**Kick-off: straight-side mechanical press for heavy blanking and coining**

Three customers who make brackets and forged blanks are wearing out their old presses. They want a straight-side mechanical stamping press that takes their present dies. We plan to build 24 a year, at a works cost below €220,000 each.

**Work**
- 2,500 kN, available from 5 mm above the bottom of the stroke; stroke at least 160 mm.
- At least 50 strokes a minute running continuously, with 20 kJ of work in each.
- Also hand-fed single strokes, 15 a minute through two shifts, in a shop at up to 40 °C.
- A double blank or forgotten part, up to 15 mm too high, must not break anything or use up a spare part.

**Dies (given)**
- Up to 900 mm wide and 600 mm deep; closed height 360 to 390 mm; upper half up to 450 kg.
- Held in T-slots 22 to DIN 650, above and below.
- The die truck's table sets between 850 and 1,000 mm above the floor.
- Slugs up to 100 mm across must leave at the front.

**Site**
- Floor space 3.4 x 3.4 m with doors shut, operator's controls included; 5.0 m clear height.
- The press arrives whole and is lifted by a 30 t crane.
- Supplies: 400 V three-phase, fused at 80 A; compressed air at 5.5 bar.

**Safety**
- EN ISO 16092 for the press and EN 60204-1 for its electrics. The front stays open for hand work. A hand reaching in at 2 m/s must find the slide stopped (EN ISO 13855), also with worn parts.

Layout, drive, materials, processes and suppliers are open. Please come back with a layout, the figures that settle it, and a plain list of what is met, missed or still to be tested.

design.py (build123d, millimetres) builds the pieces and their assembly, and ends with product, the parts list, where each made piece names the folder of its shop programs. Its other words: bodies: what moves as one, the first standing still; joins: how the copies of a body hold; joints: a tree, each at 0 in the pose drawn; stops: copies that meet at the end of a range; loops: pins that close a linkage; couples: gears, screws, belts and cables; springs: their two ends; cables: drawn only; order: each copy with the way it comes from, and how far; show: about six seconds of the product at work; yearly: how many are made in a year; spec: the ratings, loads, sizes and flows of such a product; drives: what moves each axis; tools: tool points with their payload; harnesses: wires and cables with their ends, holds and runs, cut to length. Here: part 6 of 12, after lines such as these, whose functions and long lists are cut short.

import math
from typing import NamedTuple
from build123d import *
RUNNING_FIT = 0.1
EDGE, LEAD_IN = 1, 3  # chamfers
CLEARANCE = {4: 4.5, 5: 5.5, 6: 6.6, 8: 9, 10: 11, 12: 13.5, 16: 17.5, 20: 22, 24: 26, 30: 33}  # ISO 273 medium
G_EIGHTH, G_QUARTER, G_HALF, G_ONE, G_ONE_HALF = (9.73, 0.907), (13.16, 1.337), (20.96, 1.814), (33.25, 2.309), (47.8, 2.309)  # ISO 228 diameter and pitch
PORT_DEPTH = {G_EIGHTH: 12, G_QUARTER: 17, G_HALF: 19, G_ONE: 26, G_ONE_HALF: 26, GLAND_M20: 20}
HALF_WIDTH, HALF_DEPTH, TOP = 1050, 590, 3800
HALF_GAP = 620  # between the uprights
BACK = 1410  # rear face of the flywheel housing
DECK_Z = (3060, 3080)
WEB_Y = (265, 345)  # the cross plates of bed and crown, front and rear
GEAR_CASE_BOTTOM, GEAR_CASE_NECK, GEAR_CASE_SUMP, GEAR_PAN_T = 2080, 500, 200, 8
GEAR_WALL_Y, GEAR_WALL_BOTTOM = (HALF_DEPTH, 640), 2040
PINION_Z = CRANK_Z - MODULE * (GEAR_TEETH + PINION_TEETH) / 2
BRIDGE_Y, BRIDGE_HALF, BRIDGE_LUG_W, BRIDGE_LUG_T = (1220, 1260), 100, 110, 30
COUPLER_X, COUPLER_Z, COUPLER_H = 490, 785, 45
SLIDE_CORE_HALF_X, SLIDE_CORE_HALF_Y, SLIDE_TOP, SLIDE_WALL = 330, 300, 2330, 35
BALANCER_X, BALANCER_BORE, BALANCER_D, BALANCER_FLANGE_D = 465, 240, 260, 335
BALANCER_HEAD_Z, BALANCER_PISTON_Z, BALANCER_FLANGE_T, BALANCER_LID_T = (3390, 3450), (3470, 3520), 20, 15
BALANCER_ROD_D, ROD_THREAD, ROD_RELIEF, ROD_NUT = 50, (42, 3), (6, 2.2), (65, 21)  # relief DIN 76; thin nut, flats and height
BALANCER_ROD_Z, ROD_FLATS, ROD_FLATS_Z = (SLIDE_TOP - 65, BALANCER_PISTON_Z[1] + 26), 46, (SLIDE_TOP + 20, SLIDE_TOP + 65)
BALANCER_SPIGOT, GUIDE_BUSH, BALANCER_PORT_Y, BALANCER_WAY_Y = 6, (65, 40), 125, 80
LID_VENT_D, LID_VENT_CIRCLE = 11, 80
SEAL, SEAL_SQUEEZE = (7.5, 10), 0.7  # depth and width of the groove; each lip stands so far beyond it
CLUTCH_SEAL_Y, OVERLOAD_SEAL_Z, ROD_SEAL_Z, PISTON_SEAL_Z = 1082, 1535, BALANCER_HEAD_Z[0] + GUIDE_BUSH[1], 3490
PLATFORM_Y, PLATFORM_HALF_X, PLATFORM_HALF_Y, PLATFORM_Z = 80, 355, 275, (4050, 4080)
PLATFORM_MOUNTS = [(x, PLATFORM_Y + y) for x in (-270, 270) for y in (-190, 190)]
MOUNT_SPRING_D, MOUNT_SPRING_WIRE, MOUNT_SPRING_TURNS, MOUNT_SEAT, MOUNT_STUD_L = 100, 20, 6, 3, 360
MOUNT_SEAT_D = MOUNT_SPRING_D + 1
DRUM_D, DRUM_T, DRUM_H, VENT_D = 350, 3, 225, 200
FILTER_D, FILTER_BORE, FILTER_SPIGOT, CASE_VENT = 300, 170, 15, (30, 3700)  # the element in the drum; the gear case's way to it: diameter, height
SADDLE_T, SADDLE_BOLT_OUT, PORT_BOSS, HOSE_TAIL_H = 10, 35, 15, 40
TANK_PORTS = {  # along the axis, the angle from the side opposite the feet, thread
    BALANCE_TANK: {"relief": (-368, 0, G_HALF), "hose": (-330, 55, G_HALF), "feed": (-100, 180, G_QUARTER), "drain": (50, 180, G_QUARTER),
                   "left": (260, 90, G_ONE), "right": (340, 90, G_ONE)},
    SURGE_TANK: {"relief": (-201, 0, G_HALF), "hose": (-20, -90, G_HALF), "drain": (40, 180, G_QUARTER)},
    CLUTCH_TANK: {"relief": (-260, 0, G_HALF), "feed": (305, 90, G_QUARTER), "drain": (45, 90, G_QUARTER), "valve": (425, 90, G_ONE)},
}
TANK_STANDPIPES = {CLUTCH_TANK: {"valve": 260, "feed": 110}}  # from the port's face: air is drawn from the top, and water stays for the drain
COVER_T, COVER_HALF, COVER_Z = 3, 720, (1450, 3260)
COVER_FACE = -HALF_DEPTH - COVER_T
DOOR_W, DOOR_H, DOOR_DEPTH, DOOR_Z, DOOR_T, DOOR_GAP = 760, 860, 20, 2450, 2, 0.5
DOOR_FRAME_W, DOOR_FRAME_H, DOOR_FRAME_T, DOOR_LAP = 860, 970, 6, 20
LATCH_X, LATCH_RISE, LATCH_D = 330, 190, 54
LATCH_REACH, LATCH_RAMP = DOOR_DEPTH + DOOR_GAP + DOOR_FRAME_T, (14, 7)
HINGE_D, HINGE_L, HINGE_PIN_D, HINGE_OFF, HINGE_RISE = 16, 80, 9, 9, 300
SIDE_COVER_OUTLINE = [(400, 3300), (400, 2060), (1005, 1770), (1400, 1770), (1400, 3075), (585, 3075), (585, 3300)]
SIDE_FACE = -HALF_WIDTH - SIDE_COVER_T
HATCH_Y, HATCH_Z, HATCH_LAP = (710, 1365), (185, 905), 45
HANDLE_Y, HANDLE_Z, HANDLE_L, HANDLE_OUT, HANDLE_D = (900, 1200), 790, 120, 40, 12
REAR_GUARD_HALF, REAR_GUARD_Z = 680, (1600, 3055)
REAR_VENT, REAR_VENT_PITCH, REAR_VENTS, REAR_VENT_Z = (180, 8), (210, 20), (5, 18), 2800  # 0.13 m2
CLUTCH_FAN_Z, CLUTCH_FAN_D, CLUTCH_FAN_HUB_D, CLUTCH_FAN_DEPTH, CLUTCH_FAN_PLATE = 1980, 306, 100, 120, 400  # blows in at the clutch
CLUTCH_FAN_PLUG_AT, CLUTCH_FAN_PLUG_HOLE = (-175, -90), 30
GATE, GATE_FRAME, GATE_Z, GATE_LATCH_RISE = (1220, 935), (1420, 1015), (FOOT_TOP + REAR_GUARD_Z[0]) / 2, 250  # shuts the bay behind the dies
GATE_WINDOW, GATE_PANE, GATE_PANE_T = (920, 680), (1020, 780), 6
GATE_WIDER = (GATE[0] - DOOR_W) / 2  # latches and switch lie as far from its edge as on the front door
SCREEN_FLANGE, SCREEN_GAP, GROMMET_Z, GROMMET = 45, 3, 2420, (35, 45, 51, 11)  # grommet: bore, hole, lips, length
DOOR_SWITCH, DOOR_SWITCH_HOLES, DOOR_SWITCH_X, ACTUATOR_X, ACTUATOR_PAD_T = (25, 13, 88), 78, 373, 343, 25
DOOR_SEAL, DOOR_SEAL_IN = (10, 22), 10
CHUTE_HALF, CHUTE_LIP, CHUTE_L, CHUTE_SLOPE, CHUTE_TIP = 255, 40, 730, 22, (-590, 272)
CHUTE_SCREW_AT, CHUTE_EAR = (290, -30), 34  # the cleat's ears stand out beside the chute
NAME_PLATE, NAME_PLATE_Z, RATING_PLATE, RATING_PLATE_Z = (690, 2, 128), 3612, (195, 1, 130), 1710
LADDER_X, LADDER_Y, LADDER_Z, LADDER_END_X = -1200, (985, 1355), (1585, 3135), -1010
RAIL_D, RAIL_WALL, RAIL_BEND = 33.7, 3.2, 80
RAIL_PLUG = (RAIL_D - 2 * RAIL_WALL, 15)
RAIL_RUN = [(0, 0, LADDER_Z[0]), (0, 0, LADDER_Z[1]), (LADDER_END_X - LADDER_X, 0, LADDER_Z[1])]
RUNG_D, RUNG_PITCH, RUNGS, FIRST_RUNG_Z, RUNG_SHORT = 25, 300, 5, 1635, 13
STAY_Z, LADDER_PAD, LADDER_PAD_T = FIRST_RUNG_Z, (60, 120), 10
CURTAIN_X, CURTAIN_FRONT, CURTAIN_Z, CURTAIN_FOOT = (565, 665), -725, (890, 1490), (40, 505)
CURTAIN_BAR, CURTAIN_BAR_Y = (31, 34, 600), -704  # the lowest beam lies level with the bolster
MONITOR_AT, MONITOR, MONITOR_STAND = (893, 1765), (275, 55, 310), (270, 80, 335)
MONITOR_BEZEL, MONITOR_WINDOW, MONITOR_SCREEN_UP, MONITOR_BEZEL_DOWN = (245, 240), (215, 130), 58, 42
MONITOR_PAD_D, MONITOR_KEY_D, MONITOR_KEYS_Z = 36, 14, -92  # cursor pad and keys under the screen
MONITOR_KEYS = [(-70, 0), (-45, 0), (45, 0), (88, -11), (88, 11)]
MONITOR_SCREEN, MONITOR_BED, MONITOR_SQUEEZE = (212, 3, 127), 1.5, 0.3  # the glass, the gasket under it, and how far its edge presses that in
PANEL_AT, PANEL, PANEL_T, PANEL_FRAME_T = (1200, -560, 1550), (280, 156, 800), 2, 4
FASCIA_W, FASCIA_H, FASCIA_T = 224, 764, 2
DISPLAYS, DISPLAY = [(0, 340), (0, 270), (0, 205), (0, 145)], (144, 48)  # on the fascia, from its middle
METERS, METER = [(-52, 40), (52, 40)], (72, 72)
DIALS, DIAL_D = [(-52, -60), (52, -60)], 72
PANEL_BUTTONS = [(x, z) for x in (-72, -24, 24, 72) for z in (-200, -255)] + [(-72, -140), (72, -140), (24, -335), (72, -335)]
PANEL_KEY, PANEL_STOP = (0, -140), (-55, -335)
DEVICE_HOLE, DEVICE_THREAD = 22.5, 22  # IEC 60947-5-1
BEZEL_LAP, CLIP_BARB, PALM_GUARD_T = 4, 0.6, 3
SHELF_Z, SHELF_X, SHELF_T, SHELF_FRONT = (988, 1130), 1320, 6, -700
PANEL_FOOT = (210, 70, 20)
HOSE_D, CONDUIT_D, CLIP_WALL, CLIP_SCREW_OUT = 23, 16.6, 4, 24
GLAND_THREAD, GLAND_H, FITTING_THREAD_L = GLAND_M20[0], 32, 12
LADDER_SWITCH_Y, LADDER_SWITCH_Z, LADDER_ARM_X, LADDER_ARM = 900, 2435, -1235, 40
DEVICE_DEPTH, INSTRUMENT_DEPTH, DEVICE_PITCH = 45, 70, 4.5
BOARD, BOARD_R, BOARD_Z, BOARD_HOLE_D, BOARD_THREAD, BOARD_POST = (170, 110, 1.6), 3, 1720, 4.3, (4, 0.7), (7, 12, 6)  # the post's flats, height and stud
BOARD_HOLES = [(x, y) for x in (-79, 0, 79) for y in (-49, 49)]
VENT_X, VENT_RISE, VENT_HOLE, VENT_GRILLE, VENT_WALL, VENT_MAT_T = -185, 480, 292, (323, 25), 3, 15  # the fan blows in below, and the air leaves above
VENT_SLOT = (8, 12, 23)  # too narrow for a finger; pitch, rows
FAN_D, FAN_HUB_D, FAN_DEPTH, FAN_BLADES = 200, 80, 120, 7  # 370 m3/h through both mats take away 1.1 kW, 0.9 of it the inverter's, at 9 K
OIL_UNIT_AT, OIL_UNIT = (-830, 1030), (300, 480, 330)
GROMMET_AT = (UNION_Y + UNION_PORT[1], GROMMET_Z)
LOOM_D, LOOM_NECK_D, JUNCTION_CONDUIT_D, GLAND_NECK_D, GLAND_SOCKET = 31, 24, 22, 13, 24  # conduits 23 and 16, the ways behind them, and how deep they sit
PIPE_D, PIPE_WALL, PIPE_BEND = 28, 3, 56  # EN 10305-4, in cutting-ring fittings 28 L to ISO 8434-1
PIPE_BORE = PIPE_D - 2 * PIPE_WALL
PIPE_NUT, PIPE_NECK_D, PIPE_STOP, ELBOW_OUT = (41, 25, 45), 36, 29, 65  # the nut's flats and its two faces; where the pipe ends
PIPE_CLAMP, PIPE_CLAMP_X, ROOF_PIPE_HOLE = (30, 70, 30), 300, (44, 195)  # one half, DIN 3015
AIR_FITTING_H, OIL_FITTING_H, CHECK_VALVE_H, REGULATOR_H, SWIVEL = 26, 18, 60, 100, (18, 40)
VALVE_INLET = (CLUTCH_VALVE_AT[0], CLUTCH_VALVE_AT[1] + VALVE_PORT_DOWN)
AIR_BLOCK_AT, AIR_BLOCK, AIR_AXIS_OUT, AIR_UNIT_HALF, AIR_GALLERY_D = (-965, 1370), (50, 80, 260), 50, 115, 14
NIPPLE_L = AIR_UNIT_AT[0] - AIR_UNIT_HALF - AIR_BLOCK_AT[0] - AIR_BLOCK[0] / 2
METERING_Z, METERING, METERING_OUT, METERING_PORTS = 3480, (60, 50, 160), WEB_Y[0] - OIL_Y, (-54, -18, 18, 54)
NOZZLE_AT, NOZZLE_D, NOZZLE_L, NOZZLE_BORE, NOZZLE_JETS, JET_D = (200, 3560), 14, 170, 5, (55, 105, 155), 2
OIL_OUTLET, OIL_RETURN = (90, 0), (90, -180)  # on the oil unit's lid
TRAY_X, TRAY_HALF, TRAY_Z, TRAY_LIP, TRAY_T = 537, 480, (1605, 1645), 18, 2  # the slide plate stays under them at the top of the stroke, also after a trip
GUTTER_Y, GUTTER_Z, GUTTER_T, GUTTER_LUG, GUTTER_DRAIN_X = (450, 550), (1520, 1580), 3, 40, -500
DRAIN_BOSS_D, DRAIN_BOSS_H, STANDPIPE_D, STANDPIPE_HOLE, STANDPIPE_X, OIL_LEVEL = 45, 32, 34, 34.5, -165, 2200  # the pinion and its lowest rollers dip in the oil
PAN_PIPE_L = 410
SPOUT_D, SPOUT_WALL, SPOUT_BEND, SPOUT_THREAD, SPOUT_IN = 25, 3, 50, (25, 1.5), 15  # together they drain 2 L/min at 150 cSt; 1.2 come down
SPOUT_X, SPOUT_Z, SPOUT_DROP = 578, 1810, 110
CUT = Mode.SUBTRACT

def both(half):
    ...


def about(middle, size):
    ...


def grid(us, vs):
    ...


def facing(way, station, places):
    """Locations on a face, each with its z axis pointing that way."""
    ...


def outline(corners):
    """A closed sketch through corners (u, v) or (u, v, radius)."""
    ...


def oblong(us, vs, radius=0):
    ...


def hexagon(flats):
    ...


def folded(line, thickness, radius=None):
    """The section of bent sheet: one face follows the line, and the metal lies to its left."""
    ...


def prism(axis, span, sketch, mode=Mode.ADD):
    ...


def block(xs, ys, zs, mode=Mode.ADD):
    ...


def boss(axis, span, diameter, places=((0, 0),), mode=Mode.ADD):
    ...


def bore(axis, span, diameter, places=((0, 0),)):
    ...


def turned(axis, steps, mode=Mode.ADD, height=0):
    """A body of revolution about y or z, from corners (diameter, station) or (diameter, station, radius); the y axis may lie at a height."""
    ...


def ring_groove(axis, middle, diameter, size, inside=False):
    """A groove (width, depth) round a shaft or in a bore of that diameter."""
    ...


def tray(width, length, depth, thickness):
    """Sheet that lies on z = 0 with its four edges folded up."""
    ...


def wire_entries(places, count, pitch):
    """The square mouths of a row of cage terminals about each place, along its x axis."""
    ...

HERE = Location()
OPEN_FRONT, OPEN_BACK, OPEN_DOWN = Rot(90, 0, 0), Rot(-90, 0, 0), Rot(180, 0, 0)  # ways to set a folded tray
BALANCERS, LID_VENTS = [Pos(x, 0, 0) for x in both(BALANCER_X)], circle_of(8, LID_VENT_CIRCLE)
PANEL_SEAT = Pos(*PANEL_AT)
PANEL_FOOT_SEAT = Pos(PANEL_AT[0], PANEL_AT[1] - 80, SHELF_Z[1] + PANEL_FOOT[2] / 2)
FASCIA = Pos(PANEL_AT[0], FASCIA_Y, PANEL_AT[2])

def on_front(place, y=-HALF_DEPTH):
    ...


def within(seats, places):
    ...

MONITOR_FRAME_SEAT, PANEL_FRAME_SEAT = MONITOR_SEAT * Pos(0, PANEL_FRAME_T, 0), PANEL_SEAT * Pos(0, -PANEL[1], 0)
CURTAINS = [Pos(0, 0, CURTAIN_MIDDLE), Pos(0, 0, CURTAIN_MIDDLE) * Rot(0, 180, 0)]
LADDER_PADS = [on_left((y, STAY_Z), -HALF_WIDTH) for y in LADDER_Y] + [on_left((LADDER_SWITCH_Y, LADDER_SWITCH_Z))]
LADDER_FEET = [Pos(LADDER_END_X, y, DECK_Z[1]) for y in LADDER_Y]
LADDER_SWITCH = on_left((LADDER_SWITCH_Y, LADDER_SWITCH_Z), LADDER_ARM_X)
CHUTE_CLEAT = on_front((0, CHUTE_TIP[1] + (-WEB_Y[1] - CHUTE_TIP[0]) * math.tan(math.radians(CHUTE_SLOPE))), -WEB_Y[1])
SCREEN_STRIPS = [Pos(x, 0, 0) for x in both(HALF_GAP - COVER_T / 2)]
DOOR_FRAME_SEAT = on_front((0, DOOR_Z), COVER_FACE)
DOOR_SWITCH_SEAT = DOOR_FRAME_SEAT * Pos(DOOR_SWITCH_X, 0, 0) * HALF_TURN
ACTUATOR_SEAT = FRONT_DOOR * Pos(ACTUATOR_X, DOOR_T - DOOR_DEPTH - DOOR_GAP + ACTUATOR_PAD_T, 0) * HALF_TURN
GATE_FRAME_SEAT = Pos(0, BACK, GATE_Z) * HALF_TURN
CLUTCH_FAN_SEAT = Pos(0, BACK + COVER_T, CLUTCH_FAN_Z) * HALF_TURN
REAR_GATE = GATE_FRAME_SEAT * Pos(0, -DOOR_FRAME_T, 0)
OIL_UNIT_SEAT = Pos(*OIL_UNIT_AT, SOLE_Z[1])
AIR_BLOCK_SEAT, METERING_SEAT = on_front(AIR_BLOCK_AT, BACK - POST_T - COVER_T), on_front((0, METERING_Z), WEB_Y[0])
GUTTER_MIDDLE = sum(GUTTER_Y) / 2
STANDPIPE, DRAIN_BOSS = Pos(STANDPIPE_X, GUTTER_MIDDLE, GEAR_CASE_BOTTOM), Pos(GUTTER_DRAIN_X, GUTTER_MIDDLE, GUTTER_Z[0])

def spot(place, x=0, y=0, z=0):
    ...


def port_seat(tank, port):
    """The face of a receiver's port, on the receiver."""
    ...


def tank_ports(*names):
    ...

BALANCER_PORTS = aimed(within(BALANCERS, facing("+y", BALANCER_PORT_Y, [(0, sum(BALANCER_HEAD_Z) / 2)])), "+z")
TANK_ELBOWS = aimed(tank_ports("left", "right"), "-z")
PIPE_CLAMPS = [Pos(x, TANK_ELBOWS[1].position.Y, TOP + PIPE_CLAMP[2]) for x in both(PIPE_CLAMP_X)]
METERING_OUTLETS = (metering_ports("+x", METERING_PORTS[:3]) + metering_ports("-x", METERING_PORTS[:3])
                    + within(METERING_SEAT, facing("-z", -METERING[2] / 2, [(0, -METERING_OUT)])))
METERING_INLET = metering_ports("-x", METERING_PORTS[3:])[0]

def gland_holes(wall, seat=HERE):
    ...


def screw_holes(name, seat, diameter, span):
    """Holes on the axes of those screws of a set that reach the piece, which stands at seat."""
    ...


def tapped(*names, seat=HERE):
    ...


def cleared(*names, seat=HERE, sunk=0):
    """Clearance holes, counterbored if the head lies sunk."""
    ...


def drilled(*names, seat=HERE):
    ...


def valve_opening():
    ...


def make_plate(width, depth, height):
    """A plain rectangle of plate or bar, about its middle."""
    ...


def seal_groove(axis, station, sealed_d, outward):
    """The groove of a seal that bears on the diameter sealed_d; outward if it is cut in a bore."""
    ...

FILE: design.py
def make_balancer_head():
    (bottom, seat), top = BALANCER_HEAD_Z, BALANCER_HEAD_Z[1] + BALANCER_SPIGOT
    with BuildPart() as head:
        boss("z", BALANCER_HEAD_Z, BALANCER_D)
        boss("z", (seat, top), BALANCER_BORE - RUNNING_FIT)
        bore("z", (bottom, top), BALANCER_ROD_D + 3 * RUNNING_FIT)
        bore("z", (bottom, ROD_SEAL_Z + SEAL[1]), GUIDE_BUSH[0])  # the guide bush shuts the seal in
        chamfer(head.edges().group_by(Axis.Z)[0].sort_by(SortBy.RADIUS)[0], EDGE)
        block(both(BALANCER_D), (BALANCER_PORT_Y, BALANCER_D), BALANCER_HEAD_Z, CUT)
        drilled("Balancer port", "Balancer way", seat=BALANCERS[0])
    return head.part


def make_balancer_lid():
    span = (TOP + BALANCER_FLANGE_T, TOP + BALANCER_FLANGE_T + BALANCER_LID_T)
    with BuildPart() as lid:
        boss("z", span, BALANCER_FLANGE_D)
        bore("z", span, LID_VENT_D, LID_VENTS)
        cleared("Balancer screw", seat=BALANCERS[0])
    return lid.part


def make_balancer_piston():
    with BuildPart() as piston:
        boss("z", BALANCER_PISTON_Z, BALANCER_BORE - 3 * RUNNING_FIT)
        chamfer(piston.edges().filter_by(GeomType.CIRCLE), LEAD_IN)
        bore("z", BALANCER_PISTON_Z, ROD_THREAD[0])
        seal_groove("z", PISTON_SEAL_Z, BALANCER_BORE, outward=False)
    return piston.part


def make_balancer_rod():
    with BuildPart() as rod:
        boss("z", BALANCER_ROD_Z, ROD_THREAD[0])
        chamfer(rod.edges().filter_by(GeomType.CIRCLE), 2 * EDGE)
        turned("z", [(0, SLIDE_TOP), (BALANCER_ROD_D - 2 * EDGE, SLIDE_TOP), (BALANCER_ROD_D, SLIDE_TOP + LEAD_IN), (BALANCER_ROD_D, BALANCER_PISTON_Z[0]),
                     (0, BALANCER_PISTON_Z[0])])
        for z in (SLIDE_TOP - ROD_RELIEF[0] / 2, BALANCER_PISTON_Z[0] + ROD_RELIEF[0] / 2):
            ring_groove("z", z, ROD_THREAD[0], ROD_RELIEF)
        for side in both(1):  # spanner flats
            block((side * ROD_FLATS / 2, side * BALANCER_ROD_D), both(BALANCER_ROD_D), ROD_FLATS_Z, CUT)
    return rod.part


# ======== On top ========

def make_top_platform():
    with BuildPart() as platform:
        prism("z", PLATFORM_Z, oblong(both(PLATFORM_HALF_X), about(PLATFORM_Y, 2 * PLATFORM_HALF_Y), 10))
        bore("z", PLATFORM_Z, CLEARANCE[24], PLATFORM_MOUNTS)
        bore("z", (PLATFORM_Z[0], PLATFORM_Z[0] + MOUNT_SEAT), MOUNT_SEAT_D, PLATFORM_MOUNTS)
    return platform.part


def make_breather_drum():
    with BuildPart() as drum:
        boss("z", (-DRUM_H, 0), DRUM_D)
        bore("z", (-DRUM_H, 0), DRUM_D - 2 * DRUM_T)
    return drum.part


def make_breather_filter():
    """Stands in the roof's vent, and the platform shuts its top: all air passes through its wall."""
    height = PLATFORM_Z[0] - TOP
    with BuildPart() as element:
        boss("z", (0, height), FILTER_D)
        boss("z", (-FILTER_SPIGOT, 0), VENT_D)
        bore("z", (-FILTER_SPIGOT, height), FILTER_BORE)
    return element.part


def make_mount_spring():
    length, radius = PLATFORM_Z[0] - TOP + 2 * MOUNT_SEAT, (MOUNT_SPRING_D - MOUNT_SPRING_WIRE) / 2
    with BuildPart() as spring:
        coil = Edge.make_helix((length - MOUNT_SPRING_WIRE / 2) / MOUNT_SPRING_TURNS, length - MOUNT_SPRING_WIRE / 2, radius, center=(0, 0, MOUNT_SPRING_WIRE / 4))
        with BuildSketch(Plane(coil @ 0, z_dir=coil % 0)):
            Circle(MOUNT_SPRING_WIRE / 2)
        sweep(path=coil, is_frenet=True)
        block(both(MOUNT_SPRING_D), both(MOUNT_SPRING_D), (0, length), Mode.INTERSECT)  # ground ends
    return spring.part


def make_receiver(tank):
    """A certified air receiver along y, on two strapped saddles whose feet stand on z = 0."""
    diameter, length, height, saddles, bolts = tank
    radius, head, wall = diameter / 2, 0.28 * diameter, 4
    shell = length / 2 - head
    with BuildPart() as vessel:
        for y in saddles:
            prism("y", about(y, SADDLE_T), outline([(-bolts - 20, 0), (bolts + 20, 0), (0.8 * radius, height - radius / 2), (-0.8 * radius, height - radius / 2)]))
            block(both(bolts + 20), (y, y + SADDLE_BOLT_OUT + 20), (0, SADDLE_T))
            boss("y", about(y, 30), diameter + 8, [(0, height)])
        for port, (_, _, size) in TANK_PORTS[tank].items():
            with Locations(port_seat(tank, port)):
                boss("z", (-radius / 2, 0), round(size[0]) + PORT_BOSS)
        for less, mode in ((0, Mode.ADD), (wall, CUT)):
            with BuildSketch(Plane.XY.offset(height)):
                Rectangle(diameter - 2 * less, 2 * shell)
                with Locations((0, shell), (0, -shell)):
                    Ellipse(radius - less, head - less)
                split(bisect_by=Plane.YZ)
            revolve(axis=Axis((0, 0, height), (0, 1, 0)), mode=mode)
        for port, (_, _, size) in TANK_PORTS[tank].items():
            standpipe = TANK_STANDPIPES.get(tank, {}).get(port)
            with Locations(port_seat(tank, port)):
                if standpipe:
                    boss("z", (-standpipe, 0), round(size[0]) + 2 * wall)
                bore("z", (-(standpipe or radius / 2), 0), size[0])
        bore("z", (0, SADDLE_T), CLEARANCE[12], grid(both(bolts), [y + SADDLE_BOLT_OUT for y in saddles]))
    return vessel.part


def stud_length(thread_d):
    return 8 if thread_d < 10 else FITTING_THREAD_L


def make_fitting(thread_d, flats, body):
    """A screw-in fitting on z = 0: thread, hexagon, then the corners (diameter, height) of its body."""
    with BuildPart() as fitting:
        boss("z", (-stud_length(thread_d), 0), thread_d)
        prism("z", (0, body[0][1]), hexagon(flats))
        turned("z", [(0, body[0][1]), *body, (0, body[-1][1])])
    return fitting.part


def make_relief_valve():
    return make_fitting(G_HALF[0], 27, [(22, 12), (22, 35), (52, 35), (52, 95, 10)])


def make_hollow_fitting(thread_d, flats, height, way_d):
    """A hose tail, or a gland that a cable passes."""
    with BuildPart() as fitting:
        add(make_fitting(thread_d, flats, [(flats - 1, 10), (flats - 1, height, 2)]))
        bore("z", (-FITTING_THREAD_L, height), way_d)
    return fitting.part


def make_line_clip(diameter, screw_out=CLIP_SCREW_OUT):
    """Holds a hose or conduit along x, just above z = 0."""
    radius = diameter / 2 + CLIP_WALL
    with BuildPart() as clip:
        boss("x", both(8), 2 * radius, [(0, radius)])
        block(both(8), (-CLIP_WALL, screw_out + 8), (0, CLIP_WALL))
        bore("x", both(8), diameter, [(0, radius)])
        bore("z", (0, CLIP_WALL), CLEARANCE[6], [(0, screw_out)])
    return clip.part


def make_coupler():
    with BuildPart() as coupler:
        add(make_fitting(G_QUARTER[0], 24, [(52, 8), (52, 30, 5), (24, 30), (24, COUPLER_H)]))
        bore("z", (-FITTING_THREAD_L, COUPLER_H), 4)
    return coupler.part


def make_drain_plug():
    return make_fitting(G_ONE[0], 41, [(30, 12), (30, 16)])


def make_gland(thread_d, flats, socket_d, neck_d):
    """Grips a conduit or a thick cable in its socket; what lies inside goes on through its neck."""
    with BuildPart() as gland:
        add(make_fitting(thread_d, flats, [(flats - 2, 8), (flats - 2, GLAND_H, min(9, (flats - socket_d) / 2 - 2))]))
        bore("z", (GLAND_H - GLAND_SOCKET, GLAND_H), socket_d)
        bore("z", (-FITTING_THREAD_L, GLAND_H), neck_d)
    return gland.part


def make_pipe(corners, diameter=PIPE_D, wall=PIPE_WALL, bend=PIPE_BEND):
    with BuildPart() as pipe:
        with BuildLine() as path:
            FilletPolyline(*corners, radius=bend)
        with BuildSketch(Plane(corners[0], z_dir=Vector(corners[1]) - Vector(corners[0]))):
            Circle(diameter / 2)
            Circle(diameter / 2 - wall, mode=CUT)
        sweep(path=path.wire())
    return pipe.part


def pipe_stop(fitting):
    return spot(fitting, z=PIPE_STOP)


def balancer_run(k):
    """From the receiver's elbow down to the roof, along it, and through it to the elbow of balancer k."""
    start, finish = (spot(elbow, PIPE_STOP, 0, ELBOW_OUT) for elbow in (TANK_ELBOWS[k], BALANCER_PORTS[k]))
    plan = [start[:2], (finish[0], start[1]), finish[:2]] if k else [start[:2], finish[:2]]
    return [start, *[(*at, TOP + PIPE_CLAMP[2]) for at in plan], finish]


VALVE_FITTING, TANK_FITTING = facing("+x", SIDE_FACE, [VALVE_INLET]) + tank_ports("valve")
PAN_FITTING, GUTTER_FITTING = within([STANDPIPE, DRAIN_BOSS], facing("-z", -DRAIN_BOSS_H, [(0, 0)]))
OUTLET_FITTING, RETURN_FITTING = within(OIL_UNIT_SEAT, facing("+z", OIL_UNIT[2], [OIL_OUTLET, OIL_RETURN]))
CLUTCH_RUN = [pipe_stop(VALVE_FITTING), (spot(TANK_FITTING)[0], *VALVE_INLET), (*spot(TANK_FITTING)[:2], VALVE_INLET[1]), pipe_stop(TANK_FITTING)]
RETURN_RUN = [pipe_stop(GUTTER_FITTING), (*spot(GUTTER_FITTING)[:2], 1330), (*spot(RETURN_FITTING)[:2], 1130), pipe_stop(RETURN_FITTING)]
SPOUT_RUN = [(SLIDE_CORE_HALF_X + SLIDE_WALL - SPOUT_IN, 0, SPOUT_Z), (SPOUT_X, 0, SPOUT_Z), (SPOUT_X, 0, SPOUT_Z - SPOUT_DROP)]


def make_left_balancer_pipe():
    return make_pipe(balancer_run(0))


def make_right_balancer_pipe():
    return make_pipe(balancer_run(1))


def make_clutch_pipe():
    return make_pipe(CLUTCH_RUN)


def make_return_pipe():
    return make_pipe(RETURN_RUN)


def make_oil_spout():
    return make_pipe(SPOUT_RUN, SPOUT_D, SPOUT_WALL, SPOUT_BEND)


def make_pan_pipe():
    with BuildPart() as pipe:
        boss("z", (0, PAN_PIPE_L), PIPE_D)
        bore("z", (0, PAN_PIPE_L), PIPE_BORE)
    return pipe.part


def pipe_socket(axis, height=0):
    """Nut and bores of a cutting-ring fitting along an axis."""
    flats, *nut = PIPE_NUT
    prism(axis, nut, Pos(0, height) * hexagon(flats))
    bore(axis, (0, nut[1]), PIPE_BORE, [(0, height)])
    bore(axis, (PIPE_STOP, nut[1]), PIPE_D, [(0, height)])


def make_pipe_fitting():
    with BuildPart() as fitting:
        add(make_fitting(G_ONE[0], PIPE_NUT[0], [(PIPE_NECK_D, 12), (PIPE_NECK_D, PIPE_NUT[1])]))
        pipe_socket("z")
        bore("z", (-FITTING_THREAD_L, 0), PIPE_BORE)
    return fitting.part


def make_pipe_elbow():
    with BuildPart() as elbow:
        add(make_fitting(G_ONE[0], PIPE_NUT[0], [(PIPE_NECK_D, 12), (PIPE_NECK_D, ELBOW_OUT)]))
        prism("y", both(19), oblong(both(19), about(ELBOW_OUT, 38), 6))
        boss("x", (0, PIPE_NUT[1]), PIPE_NECK_D - 2, [(0, ELBOW_OUT)])
        pipe_socket("x", ELBOW_OUT)
        bore("z", (-FITTING_THREAD_L, ELBOW_OUT + 12), PIPE_BORE + 1)
    return elbow.part


def make_pipe_clamp():
    with BuildPart() as half:
        prism("z", (0, PIPE_CLAMP[2]), oblong(both(PIPE_CLAMP[0] / 2), both(PIPE_CLAMP[1] / 2), 5))
        bore("x", both(PIPE_CLAMP[0]), PIPE_D)
        cleared("Pipe clamp screw", seat=PIPE_CLAMPS[0])
    return half.part


def make_swivel():
    """An elbow hose tail; the hose leaves along +x."""
    out, reach = SWIVEL
    with BuildPart() as swivel:
        add(make_fitting(G_QUARTER[0], 19, [(18, 8), (18, out + 9, 3)]))
        boss("x", (0, reach), 14, [(0, out)])
        bore("z", (-FITTING_THREAD_L, out + 3), 5)
        bore("x", (0, reach), 3, [(0, out)])
    return swivel.part


def make_plug(diameter, length, key):
    """A headless plug or set screw, flush with z = 0."""
    with BuildPart() as plug:
        boss("z", (-length, 0), diameter)
        prism("z", (-length / 2, 0), hexagon(key), CUT)
    return plug.part


def make_drain_cock():
    with BuildPart() as cock:
        add(make_fitting(G_QUARTER[0], 17, [(14, 7), (14, 16), (20, 16), (20, 24, 2), (9, 24), (9, 28)]))
        bore("z", (-FITTING_THREAD_L, 12), 6)
    return cock.part


def make_air_nipple():
    span = (-FITTING_THREAD_L, NIPPLE_L + FITTING_THREAD_L)
    with BuildPart() as nipple:
        boss("z", span, G_HALF[0])
        prism("z", (0, NIPPLE_L), hexagon(27))
        bore("z", span, AIR_GALLERY_D)
    return nipple.part


def make_air_block():
    with BuildPart() as manifold:
        block(both(AIR_BLOCK[0] / 2), (-AIR_BLOCK[1], 0), both(AIR_BLOCK[2] / 2))
        drilled("Air gallery", "Air block inlet", "Air block outlet", seat=AIR_BLOCK_SEAT)
        cleared("Air block screw", seat=AIR_BLOCK_SEAT)
    return manifold.part


def make_pressure_switch():
    return make_fitting(G_QUARTER[0], 24, [(27, 10), (27, 55, 3), (12, 55), (12, 68)])


def make_balance_regulator():
    with BuildPart() as regulator:
        add(make_fitting(G_QUARTER[0], 19, [(18, 8), (18, REGULATOR_H, 2)]))
        prism("z", (20, 80), oblong(both(20), both(20), 5))
        boss("x", (0, 62), 32, [(0, 50)])  # locking knob
        boss("y", (0, 38), 40, [(0, 50)])  # gauge with low-pressure contact
        bore("z", (-FITTING_THREAD_L, REGULATOR_H), 8)
    return regulator.part


def make_metering_block():
    width, _, height = METERING
    with BuildPart() as metering:
        add(make_wall_unit(METERING, 3, "Metering block screw", METERING_SEAT))
        boss("z", (height / 2, height / 2 + 45), 18, [(0, -METERING_OUT)])  # flow switch
        bore("z", (-height / 2, METERING_PORTS[-1] + 6), 8, [(0, -METERING_OUT)])
        for places, size in ((METERING_OUTLETS, G_EIGHTH), ([METERING_INLET], G_QUARTER)):
            with Locations(*within(METERING_SEAT.inverse(), places)):
                bore("z", (-width / 2, 0), 5)
                bore("z", (-PORT_DEPTH[size], 0), size[0])
    return metering.part


def make_oil_nozzle():
    """It reaches across the main gear along +z, with its jets toward +x."""
    with BuildPart() as nozzle:
        add(make_fitting(G_EIGHTH[0], NOZZLE_D, [(10, 12), (10, NOZZLE_L, 2)]))
        bore("z", (-FITTING_THREAD_L, NOZZLE_L - 5), NOZZLE_BORE)
        bore("x", (0, NOZZLE_D), JET_D, grid([0], NOZZLE_JETS))
    return nozzle.part


def make_drain_boss(rise=0):
    """A welded G1 socket under z = 0; as a standpipe it rises to the oil's level."""
    with BuildPart() as socket:
        boss("z", (-DRAIN_BOSS_H, 0), DRAIN_BOSS_D)
        chamfer(socket.edges().sort_by(Axis.Z)[0], EDGE)
        if rise:
            boss("z", (0, rise), STANDPIPE_D)
        bore("z", (-DRAIN_BOSS_H, rise), PIPE_BORE)
        bore("z", (-DRAIN_BOSS_H, PORT_DEPTH[G_ONE] - DRAIN_BOSS_H), G_ONE[0])
    return socket.part


def make_standpipe():
    return make_drain_boss(OIL_LEVEL - GEAR_CASE_BOTTOM)


def make_gib_tray():
    floor, top = TRAY_Z
    with BuildPart() as channel:
        prism("y", both(TRAY_HALF), folded([(TRAY_X, floor + TRAY_LIP), (TRAY_X, floor), (HALF_GAP, floor), (HALF_GAP, top)], TRAY_T))
        cleared("Tray screw")
    return channel.part


def make_tray_end():
    return make_plate(HALF_GAP - TRAY_X, TRAY_T, TRAY_LIP)


def make_gutter():
    (front, back), (floor, top) = GUTTER_Y, GUTTER_Z
    with BuildPart() as channel:
        prism("x", both(HALF_GAP - GUTTER_T), folded([(front, top), (front, floor), (back, floor), (back, top)], GUTTER_T))
        bore("z", GUTTER_Z, PIPE_BORE, [(GUTTER_DRAIN_X, GUTTER_MIDDLE)])
    return channel.part


def make_gutter_end():
    with BuildPart() as plate:
        prism("x", (HALF_GAP - GUTTER_T, HALF_GAP), oblong(both((GUTTER_Y[1] - GUTTER_Y[0]) / 2 + 5), (GUTTER_Z[0] - GUTTER_LUG, GUTTER_Z[1]), 3))
        cleared("Gutter screw", seat=Pos(0, GUTTER_MIDDLE, 0))
    return plate.part


# ======== Covers and doors ========

def make_front_cover():
    sheet = (COVER_FACE, -HALF_DEPTH)
    with BuildPart() as cover:
        block(both(COVER_HALF), sheet, (COVER_Z[0], COVER_Z[1] - 2 * COVER_T))
        prism("x", both(HALF_GAP - 3), folded([(-WEB_Y[1] - 2, COVER_Z[1]), (COVER_FACE, COVER_Z[1]), (COVER_FACE, COVER_Z[0])], COVER_T))
        prism("y", sheet, oblong(both(DOOR_W / 2 + 10), about(DOOR_Z, DOOR_H + 20), 10), CUT)
        bore("y", sheet, 20, grid(both(530), [3115]))  # for lifting hooks
        cleared("Front cover screw")
    return cover.part


def make_frame(outer, window, thickness, screws=None, seat=HERE):
    """A flat frame that lies in front of y = 0."""
    with BuildPart() as frame:
        prism("y", (-thickness, 0), oblong(both(outer[0] / 2), both(outer[1] / 2), 4))
        prism("y", (-thickness, 0), oblong(both(window[0] / 2), both(window[1] / 2), 6), CUT)
        if screws:
            tapped(screws, seat=seat)
    return frame.part


def make_door_frame():
    return make_frame((DOOR_FRAME_W, DOOR_FRAME_H), (DOOR_W - 2 * DOOR_LAP, DOOR_H - 2 * DOOR_LAP), DOOR_FRAME_T, "Door switch screw", DOOR_FRAME_SEAT)


def make_door(width, height, latches):
    with BuildPart() as door:
        tray(width, height, DOOR_DEPTH, DOOR_T)
        bore("z", (0, DOOR_T), DEVICE_HOLE, latches)
    return door.part


def make_front_door():
    return make_door(DOOR_W, DOOR_H, grid([LATCH_X], both(LATCH_RISE)))


def make_door_seal(door_w=DOOR_W, door_h=DOOR_H):
    """As it is glued into the door, before the frame presses it."""
    width, height = DOOR_SEAL
    with BuildPart() as seal:
        for inset, mode in ((DOOR_SEAL_IN, Mode.ADD), (DOOR_SEAL_IN + width, CUT)):
            block(both(door_w / 2 - inset), both(door_h / 2 - inset), (DOOR_T, DOOR_T + height), mode)
    return seal.part


def make_door_switch():
    """Sensor and actuator have the same case."""
    return make_wall_unit(DOOR_SWITCH, 2, "Door switch screw", DOOR_SWITCH_SEAT)


def make_actuator_pad():
    with BuildPart() as pad:
        block(both(DOOR_SWITCH[0] / 2), (0, ACTUATOR_PAD_T), both(DOOR_SWITCH[2] / 2))
        tapped("Door switch screw", seat=ACTUATOR_SEAT)
    return pad.part


def make_hinge_pin_half():
    with BuildPart() as half:
        turned("z", [(0, -HINGE_L / 2), (HINGE_D, -HINGE_L / 2, 6), (HINGE_D, 0), (HINGE_PIN_D, 0), (HINGE_PIN_D, 28, 2), (0, 28)])
        block(both(4), (0, HINGE_OFF), (8 - HINGE_L / 2, -1))
    return half.part


def make_hinge_socket_half():
    with BuildPart() as half:
        turned("z", [(HINGE_PIN_D + 0.1, 0), (HINGE_D, 0), (HINGE_D, HINGE_L / 2, 6), (0, HINGE_L / 2), (0, 29), (HINGE_PIN_D + 0.1, 29)])
        block((HINGE_PIN_D / 2 + 1, HINGE_OFF), both(4), (1, HINGE_L / 2 - 8))
    return half.part


def make_latch_housing():
    with BuildPart() as housing:
        turned("z", [(12.1, -18), (DEVICE_THREAD, -18), (DEVICE_THREAD, 0), (LATCH_D, 0), (LATCH_D, 6), (LATCH_D - 8, 10), (32.2, 10), (32.2, 3), (12.1, 3)])
    return housing.part


def make_latch_insert():
    with BuildPart() as insert:
        turned("z", [(0, -LATCH_REACH), (12, -LATCH_REACH), (12, 3), (32, 3), (32, 10), (0, 10)])
        prism("z", (10, 16), oblong(both(4), both(15), 3))  # wing
    return insert.part


def make_latch_cam():
    """Its bent wings draw the door onto its seal."""
    run, rise = LATCH_RAMP
    wing = [(10, -LATCH_REACH), (10 + run, -LATCH_REACH - rise), (10 + run, -LATCH_REACH - rise - 4), (10, -LATCH_REACH - 4)]
    with BuildPart() as cam:
        prism("z", (-LATCH_REACH - 4, -LATCH_REACH), oblong((-10, 45), both(10), 6))
        prism("x", (20, 45), outline(wing + [(-y, z) for y, z in wing[::-1]]))
        boss("z", (-LATCH_REACH, -18), 18)
        bore("z", (-LATCH_REACH, -18), 12)
    return cam.part


def make_side_cover():
    with BuildPart() as cover:
        prism("x", (SIDE_FACE, -HALF_WIDTH), outline([(*corner, 8) for corner in SIDE_COVER_OUTLINE]))
        prism("x", (SIDE_FACE, -HALF_WIDTH), valve_opening(), CUT)
        cleared("Side cover screw")
        gland_holes("Side cover")
        tapped("Switch arm screw", "Clutch valve screw", "Junction screw", "Junction strip screw")
    return cover.part

def make_side_hatch():
    with BuildPart() as hatch:
        prism("x", (SIDE_FACE, -HALF_WIDTH), oblong(HATCH_Y, HATCH_Z, 8))
        cleared("Hatch screw", "Handle screw")
    return hatch.part


def make_handle():
    with BuildPart() as handle:
        with BuildLine(Plane.YZ) as bow:
            FilletPolyline((0, -HANDLE_L / 2), (-HANDLE_OUT, -HANDLE_L / 2), (-HANDLE_OUT, HANDLE_L / 2), (0, HANDLE_L / 2), radius=18)
        with BuildSketch(Plane.XZ):
            with Locations((0, -HANDLE_L / 2)):
                Circle(HANDLE_D / 2)
        sweep(path=bow.wire())
        bore("y", (-14, 0), 6, grid([0], both(HANDLE_L / 2)))
    return handle.part


def make_rear_guard():
    """Back and floor of the flywheel's room; its lip is screwed under the gear wall."""
    lip = [(HALF_DEPTH + 5, GEAR_WALL_BOTTOM - COVER_T), *grid([GEAR_WALL_Y[1] - COVER_T], (GEAR_WALL_BOTTOM - COVER_T, REAR_GUARD_Z[0]))]
    with BuildPart() as guard:
        block(both(REAR_GUARD_HALF), (BACK, BACK + COVER_T), (REAR_GUARD_Z[0] + 2 * COVER_T, REAR_GUARD_Z[1]))
        prism("x", both(HALF_GAP - 4), folded(lip + grid([BACK + COVER_T], REAR_GUARD_Z), COVER_T))
        with BuildSketch() as vents:
            with Locations((0, REAR_VENT_Z)):
                with GridLocations(*REAR_VENT_PITCH, *REAR_VENTS):
                    SlotOverall(*REAR_VENT)
        prism("y", (BACK, BACK + COVER_T), vents.sketch, CUT)
        with Locations(CLUTCH_FAN_SEAT):
            bore("y", (0, COVER_T), CLUTCH_FAN_D)
            bore("y", (0, COVER_T), CLUTCH_FAN_PLUG_HOLE, [CLUTCH_FAN_PLUG_AT])
        cleared("Rear guard screw", "Guard lip screw")
        tapped("Clutch fan screw")
    return guard.part


def make_clutch_fan():
    """Wall plate, ring, finger guard, motor and impeller."""
    front, (slot_w, pitch, rows) = -CLUTCH_FAN_DEPTH, VENT_SLOT
    with BuildSketch() as slots:
        with GridLocations(1, pitch, 1, rows):
            Rectangle(CLUTCH_FAN_D, slot_w)
        Circle(CLUTCH_FAN_D / 2 - VENT_WALL, mode=Mode.INTERSECT)
        Circle(CLUTCH_FAN_HUB_D / 2 + VENT_WALL, mode=CUT)
        Rectangle(slot_w, CLUTCH_FAN_D, mode=CUT)
    with BuildPart() as fan:
        add(make_wall_unit((CLUTCH_FAN_PLATE, VENT_WALL, CLUTCH_FAN_PLATE), 10, "Clutch fan screw", CLUTCH_FAN_SEAT))
        boss("y", (front, 0), CLUTCH_FAN_D + 2 * VENT_WALL)
        bore("y", (front + VENT_WALL, 0), CLUTCH_FAN_D)
        prism("y", (front, front + VENT_WALL), slots.sketch, CUT)
        boss("y", (front, -10), CLUTCH_FAN_HUB_D)
        with Locations(*[Rot(0, 360 * k / FAN_BLADES, 0) * Pos(CLUTCH_FAN_HUB_D / 2 - 10, -35, 0) * Rot(55, 0, 0) for k in range(FAN_BLADES)]):
            Box((CLUTCH_FAN_D - CLUTCH_FAN_HUB_D) / 2 + 2, 64, 2, align=(Align.MIN, Align.CENTER, Align.CENTER))
        boss("y", (0, 12), 16, [CLUTCH_FAN_PLUG_AT])  # socket
    return fan.part


def make_gate_frame():
    with BuildPart() as frame:
        prism("y", (-DOOR_FRAME_T, 0), oblong(*(both(size / 2) for size in GATE_FRAME), 10))
        prism("y", (-DOOR_FRAME_T, 0), oblong(*(both(size / 2 - DOOR_LAP) for size in GATE), 10), CUT)
        cleared("Gate frame screw", seat=GATE_FRAME_SEAT)
        tapped("Gate switch screw", seat=GATE_FRAME_SEAT)
    return frame.part


def make_rear_gate():
    with BuildPart() as gate:
        add(make_door(*GATE, grid([LATCH_X + GATE_WIDER], both(GATE_LATCH_RISE))))
        prism("z", (0, DOOR_T), oblong(*(both(size / 2) for size in GATE_WINDOW), 30), CUT)
        cleared("Gate pane screw", seat=REAR_GATE * DOOR_SKIN)
    return gate.part


def make_gate_pane():
    with BuildPart() as pane:
        prism("z", (DOOR_T, DOOR_T + GATE_PANE_T), oblong(*(both(size / 2) for size in GATE_PANE), 10))
        screw_holes("Gate pane screw", REAR_GATE * DOOR_SKIN, CLEARANCE[10], (-DOOR_DEPTH, 0))  # wide, as the pane grows more than the steel
    return pane.part


def make_screen(side):
    """A side wall of the flywheel's room, from the gear wall to the brake bridge."""
    wall, toe, front, back, top = side * (HALF_GAP - COVER_T), side * (HALF_GAP + SCREEN_FLANGE), GEAR_WALL_Y[1], BRIDGE_Y[1], DECK_Z[0]
    with BuildPart() as screen:
        prism("y", (front + 2 * COVER_T, back), folded([(toe, top), (wall, top), (wall, REAR_GUARD_Z[0])][::side], COVER_T))
        prism("z", (GEAR_WALL_BOTTOM, top - SCREEN_FLANGE), folded([(wall, back), (wall, front), (toe, front)][::side], COVER_T))
        block((wall, toe), (BRIDGE_Y[0] - SCREEN_GAP, back), about(PINION_Z, 2 * (BRIDGE_HALF + SCREEN_GAP)), CUT)
        cleared("Screen screw")
    return screen.part


def make_left_screen():
    return make_screen(-1)


def make_right_screen():
    return make_screen(1)


def make_screen_strip():
    """Closes the way by which the brake bridge comes in; its hole takes the clutch hose or the cables."""
    with BuildPart() as strip:
        block(both(COVER_T / 2), (BRIDGE_Y[1] + SCREEN_GAP, BACK), (REAR_GUARD_Z[0], DECK_Z[0] - SCREEN_GAP))
        bore("x", both(COVER_T), GROMMET[1], [GROMMET_AT])
        cleared("Strip screw", seat=SCREEN_STRIPS[0])
    return strip.part


def make_grommet(bore_d):
    _, hole, lips, length = GROMMET
    half = [(bore_d, length / 2), (hole, length / 2), (lips, COVER_T / 2 + 1), (lips, COVER_T / 2), (hole, COVER_T / 2)]
    with BuildPart() as grommet:
        turned("z", half + [(d, -z) for d, z in half[::-1]])
    return grommet.part


def make_chute():
    with BuildPart() as chute:
        prism("y", (0, CHUTE_L), folded([(-CHUTE_HALF, CHUTE_LIP), (-CHUTE_HALF, 0), (CHUTE_HALF, 0), (CHUTE_HALF, CHUTE_LIP)], COVER_T))
    return chute.part


def make_chute_cleat():
    leg = Vector(-50, 0).rotate(Axis.Z, CHUTE_SLOPE)
    with BuildPart() as cleat:
        prism("x", both(CHUTE_HALF - 30), folded([(0, -90), (0, 0), (leg.X, leg.Y)], COVER_T))
        prism("y", (-COVER_T, 0), oblong(both(CHUTE_SCREW_AT[0] + CHUTE_EAR / 2), about(CHUTE_SCREW_AT[1], CHUTE_EAR), 8))
        cleared("Chute screw", seat=CHUTE_CLEAT)
    return cleat.part


def make_name_plate():
    with BuildPart() as plate:
        prism("y", (-NAME_PLATE[1], 0), oblong(both(NAME_PLATE[0] / 2), both(NAME_PLATE[2] / 2), 6))
        cleared("Name plate screw", seat=on_front((0, NAME_PLATE_Z), -WEB_Y[1]))
    return plate.part


def make_rating_plate():
    return make_plate(*RATING_PLATE)


# ======== Ladder ========

def make_ladder_rail(side):
    """The rail whose rungs lie toward side, along y."""
    with BuildPart() as rail:
        add(make_pipe(RAIL_RUN, RAIL_D, RAIL_WALL, RAIL_BEND))
        bore("y", (0, side * RAIL_D), RUNG_D, [(0, FIRST_RUNG_Z + k * RUNG_PITCH) for k in range(RUNGS)])
        bore("x", (0, RAIL_D), RUNG_D, [(0, STAY_Z)])
    return rail.part


def make_rail_plug():
    with BuildPart() as plug:
        turned("z", [(0, -3), (RAIL_D, -3, 2), (RAIL_D, 0), (RAIL_PLUG[0], 0), RAIL_PLUG, (RAIL_PLUG[0] - 4, RAIL_PLUG[1]), (RAIL_PLUG[0] - 4, 0), (0, 0)])
    return plug.part


def make_front_ladder_rail():
    return make_ladder_rail(1)


def make_rear_ladder_rail():
    return make_ladder_rail(-1)


def make_round_bar(diameter, length):
    with BuildPart() as bar:
        boss("z", (-length, 0), diameter)
    return bar.part


def make_ladder_rung():
    return make_round_bar(RUNG_D, LADDER_Y[1] - LADDER_Y[0] - 2 * RUNG_SHORT)


def make_ladder_stay():
    return make_round_bar(RUNG_D, -HALF_WIDTH - LADDER_PAD_T - LADDER_X - RUNG_SHORT)


def make_wall_pad():
    with BuildPart() as pad:
        prism("y", (-LADDER_PAD_T, 0), oblong(both(LADDER_PAD[0] / 2), both(LADDER_PAD[1] / 2), 8))
        cleared("Ladder pad bolt", seat=LADDER_PADS[0])
    return pad.part


def make_ladder_foot():
    with BuildPart() as foot:
        prism("y", both(LADDER_PAD[0] / 2), folded([(0, LADDER_Z[1] - DECK_Z[1] + 25), (0, 0), (110, 0)], LADDER_PAD_T, 16))
        cleared("Ladder foot bolt", seat=LADDER_FEET[0])
    return foot.part


def make_switch_arm():
    with BuildPart() as arm:
        block(both(LADDER_ARM / 2), (0, SIDE_FACE - LADDER_PAD_T - LADDER_ARM_X), both(LADDER_ARM / 2))
        tapped("Ladder switch screw", seat=LADDER_SWITCH)
    return arm.part


def make_ladder_switch():
    with BuildPart() as switch:
        prism("y", (-25, 0), oblong(both(LADDER_ARM / 2), (-175, 25), 5))
        cleared("Ladder switch screw", seat=LADDER_SWITCH)
    return switch.part


# ======== Light curtain, controls and fittings ========

def make_curtain_guard():
    (inner, outer), (foot_w, foot_h) = CURTAIN_X, CURTAIN_FOOT
    half = (CURTAIN_Z[1] - CURTAIN_Z[0]) / 2
    with BuildPart() as guard:
        prism("z", both(half), folded([(inner, CURTAIN_FRONT), (outer, CURTAIN_FRONT), (outer, COVER_FACE), (outer + foot_w, COVER_FACE)], COVER_T))
        for span in ((foot_h / 2, half), (-half, -foot_h / 2)):  # clears the front cover
            block((inner, outer + foot_w), (COVER_FACE - 12, -HALF_DEPTH), span, CUT)
        cleared("Curtain guard screw", "Curtain screw", seat=CURTAINS[0])
    return guard.part


def make_light_curtain():
    depth, width, length = CURTAIN_BAR
    back = CURTAIN_X[1] - COVER_T
    with BuildPart() as bar:
        prism("z", both(length / 2), oblong((back - depth, back), about(CURTAIN_BAR_Y, width), 4))
        tapped("Curtain screw", seat=CURTAINS[0])
    return bar.part


def make_wall_unit(size, radius, screws=None, seat=HERE):
    """The case of a bought unit, with its back on y = 0."""
    width, depth, height = size
    with BuildPart() as case:
        prism("y", (-depth, 0), oblong(both(width / 2), both(height / 2), radius))
        if screws:
            cleared(screws, seat=seat, sunk=depth)
    return case.part


def make_monitor_stand():
    with BuildPart() as stand:
        tray(MONITOR_STAND[0], MONITOR_STAND[2], MONITOR_STAND[1] - PANEL_FRAME_T, COVER_T)
        cleared("Monitor stand screw", seat=on_front(MONITOR_AT) * OPEN_FRONT)
    return stand.part


def make_monitor_frame():
    return make_frame((MONITOR_STAND[0], MONITOR_STAND[2]), (240, 266), PANEL_FRAME_T, "Monitor screw", MONITOR_FRAME_SEAT)


def make_monitor_bezel():
    (width, height), thickness = MONITOR_BEZEL, 5
    with BuildPart() as bezel:
        prism("y", (-thickness, 0), oblong(both(width / 2), about(-MONITOR_BEZEL_DOWN, height), 4))
        prism("y", (-thickness, 0), oblong(*(both(size / 2) for size in MONITOR_WINDOW), 6), CUT)
        boss("y", (-thickness - 3, 0), MONITOR_PAD_D, [(0, MONITOR_KEYS_Z)])
        boss("y", (-thickness - 2, 0), MONITOR_KEY_D, [(x, MONITOR_KEYS_Z + z) for x, z in MONITOR_KEYS])
    return bezel.part


def make_monitor_gasket():
    width, thickness, height = MONITOR_SCREEN
    with BuildPart() as gasket:
        prism("y", (-MONITOR_BED - thickness, 0), oblong(*(both(size / 2) for size in MONITOR_WINDOW), 6))
        prism("y", (-MONITOR_BED - thickness, -MONITOR_BED), oblong(both(width / 2 - MONITOR_SQUEEZE), both(height / 2 - MONITOR_SQUEEZE), 6), CUT)
        block(both(width / 2 - 5), (-MONITOR_BED, 0), both(height / 2 - 5), CUT)
    return gasket.part


def make_panel_shelf():
    web, (bottom, top) = (-HALF_DEPTH, SHELF_T - HALF_DEPTH), SHELF_Z
    heel, brow = HALF_WIDTH + 2 * SHELF_T + 2, top - 2 * SHELF_T - 2
    with BuildPart() as shelf:
        prism("y", web, outline([(heel, bottom), (SHELF_X, brow - 8), (SHELF_X, brow), (heel, brow)]))
        prism("x", (heel + SHELF_T, SHELF_X), folded([(web[1], brow - 5), (web[1], top), (SHELF_FRONT, top)], SHELF_T, SHELF_T + 2))
        prism("z", (bottom, brow - SHELF_T), folded([(HALF_WIDTH, web[0] + 90), (HALF_WIDTH, web[0]), (heel + 1, web[0])], SHELF_T, SHELF_T + 2))
        cleared("Shelf bolt", "Panel foot screw")
    return shelf.part


def make_panel_foot():
    with BuildPart() as foot:
        Box(*PANEL_FOOT)
        drilled("Panel foot thread", seat=PANEL_FOOT_SEAT)
    return foot.part


def make_panel_box():
    with BuildPart() as box:
        tray(PANEL[0], PANEL[2], PANEL[1], PANEL_T)
        cleared("Panel box screw", seat=PANEL_SEAT * OPEN_FRONT)
        gland_holes("Panel box", PANEL_SEAT * OPEN_FRONT)
        drilled("Board post thread", seat=PANEL_SEAT * OPEN_FRONT)
    return box.part


def make_panel_board():
    with BuildPart() as board:
        prism("z", (0, BOARD[2]), oblong(both(BOARD[0] / 2), both(BOARD[1] / 2), BOARD_R))
        bore("z", (0, BOARD[2]), BOARD_HOLE_D, BOARD_HOLES)
    return board.part


def make_board_post():
    flats, height, stud = BOARD_POST
    with BuildPart() as post:
        prism("z", (0, height), hexagon(flats))
        boss("z", (-stud, 0), BOARD_THREAD[0])
        bore("z", (height - 8, height), BOARD_THREAD[0])
    return post.part


def make_panel_frame():
    return make_frame((PANEL[0], PANEL[2]), (FASCIA_W - 30, FASCIA_H - 24), PANEL_FRAME_T, "Fascia screw", PANEL_FRAME_SEAT)


def make_fascia():
    span = (0, FASCIA_T)
    with BuildPart() as fascia:
        prism("y", span, oblong(both(FASCIA_W / 2), both(FASCIA_H / 2), 4))
        bore("y", span, DEVICE_HOLE, [*PANEL_BUTTONS, *DIALS, PANEL_KEY, PANEL_STOP])
        for places, (width, height) in ((DISPLAYS, DISPLAY), (METERS, METER)):  # IEC 61554 cut-outs
            for x, z in places:
                block(about(x, width - BEZEL_LAP), span, about(z, height - BEZEL_LAP), CUT)
        cleared("Fascia screw", seat=FASCIA)
    return fascia.part


def make_instrument(size):
    with BuildPart() as instrument:
        prism("y", (-6, 0), oblong(both(size[0] / 2), both(size[1] / 2), 2))
        block(both(size[0] / 2 - 6), (-6, -4), both(size[1] / 2 - 6), CUT)
        prism("y", (0, INSTRUMENT_DEPTH), oblong(both((size[0] - BEZEL_LAP) / 2), both((size[1] - BEZEL_LAP) / 2), 6))
        wire_entries(facing("+y", INSTRUMENT_DEPTH, [(0, 0)]), 4, DEVICE_PITCH)
        for side in both(1):  # barbs that snap behind the fascia
            wall = side * (size[1] - BEZEL_LAP) / 2
            prism("x", both(size[0] / 4), outline([(FASCIA_T, wall), (FASCIA_T, wall + side * CLIP_BARB), (FASCIA_T + 4, wall)]))
    return instrument.part


def make_device(head):
    """A 22 mm panel device: its collar seats on z = 0, and head gives its corners (diameter, height)."""
    with BuildPart() as device:
        turned("z", [(0, -DEVICE_DEPTH), (20, -DEVICE_DEPTH), (20, -14), (DEVICE_THREAD, -14), (DEVICE_THREAD, 0), *head, (0, head[-1][1])])
        wire_entries(facing("-z", -DEVICE_DEPTH, [(0, 0)]), 4, DEVICE_PITCH)
    return device.part


def make_push_button():
    return make_device([(30, 0), (30, 11, 2), (23, 11), (23, 14, 1)])


def make_stop_button():
    return make_device([(30, 0), (30, 11), (20, 11), (20, 20), (56, 20), (56, 38, 12)])


def make_palm_button():
    return make_device([(30, 0), (30, 30), (70, 30), (70, 52, 14)])
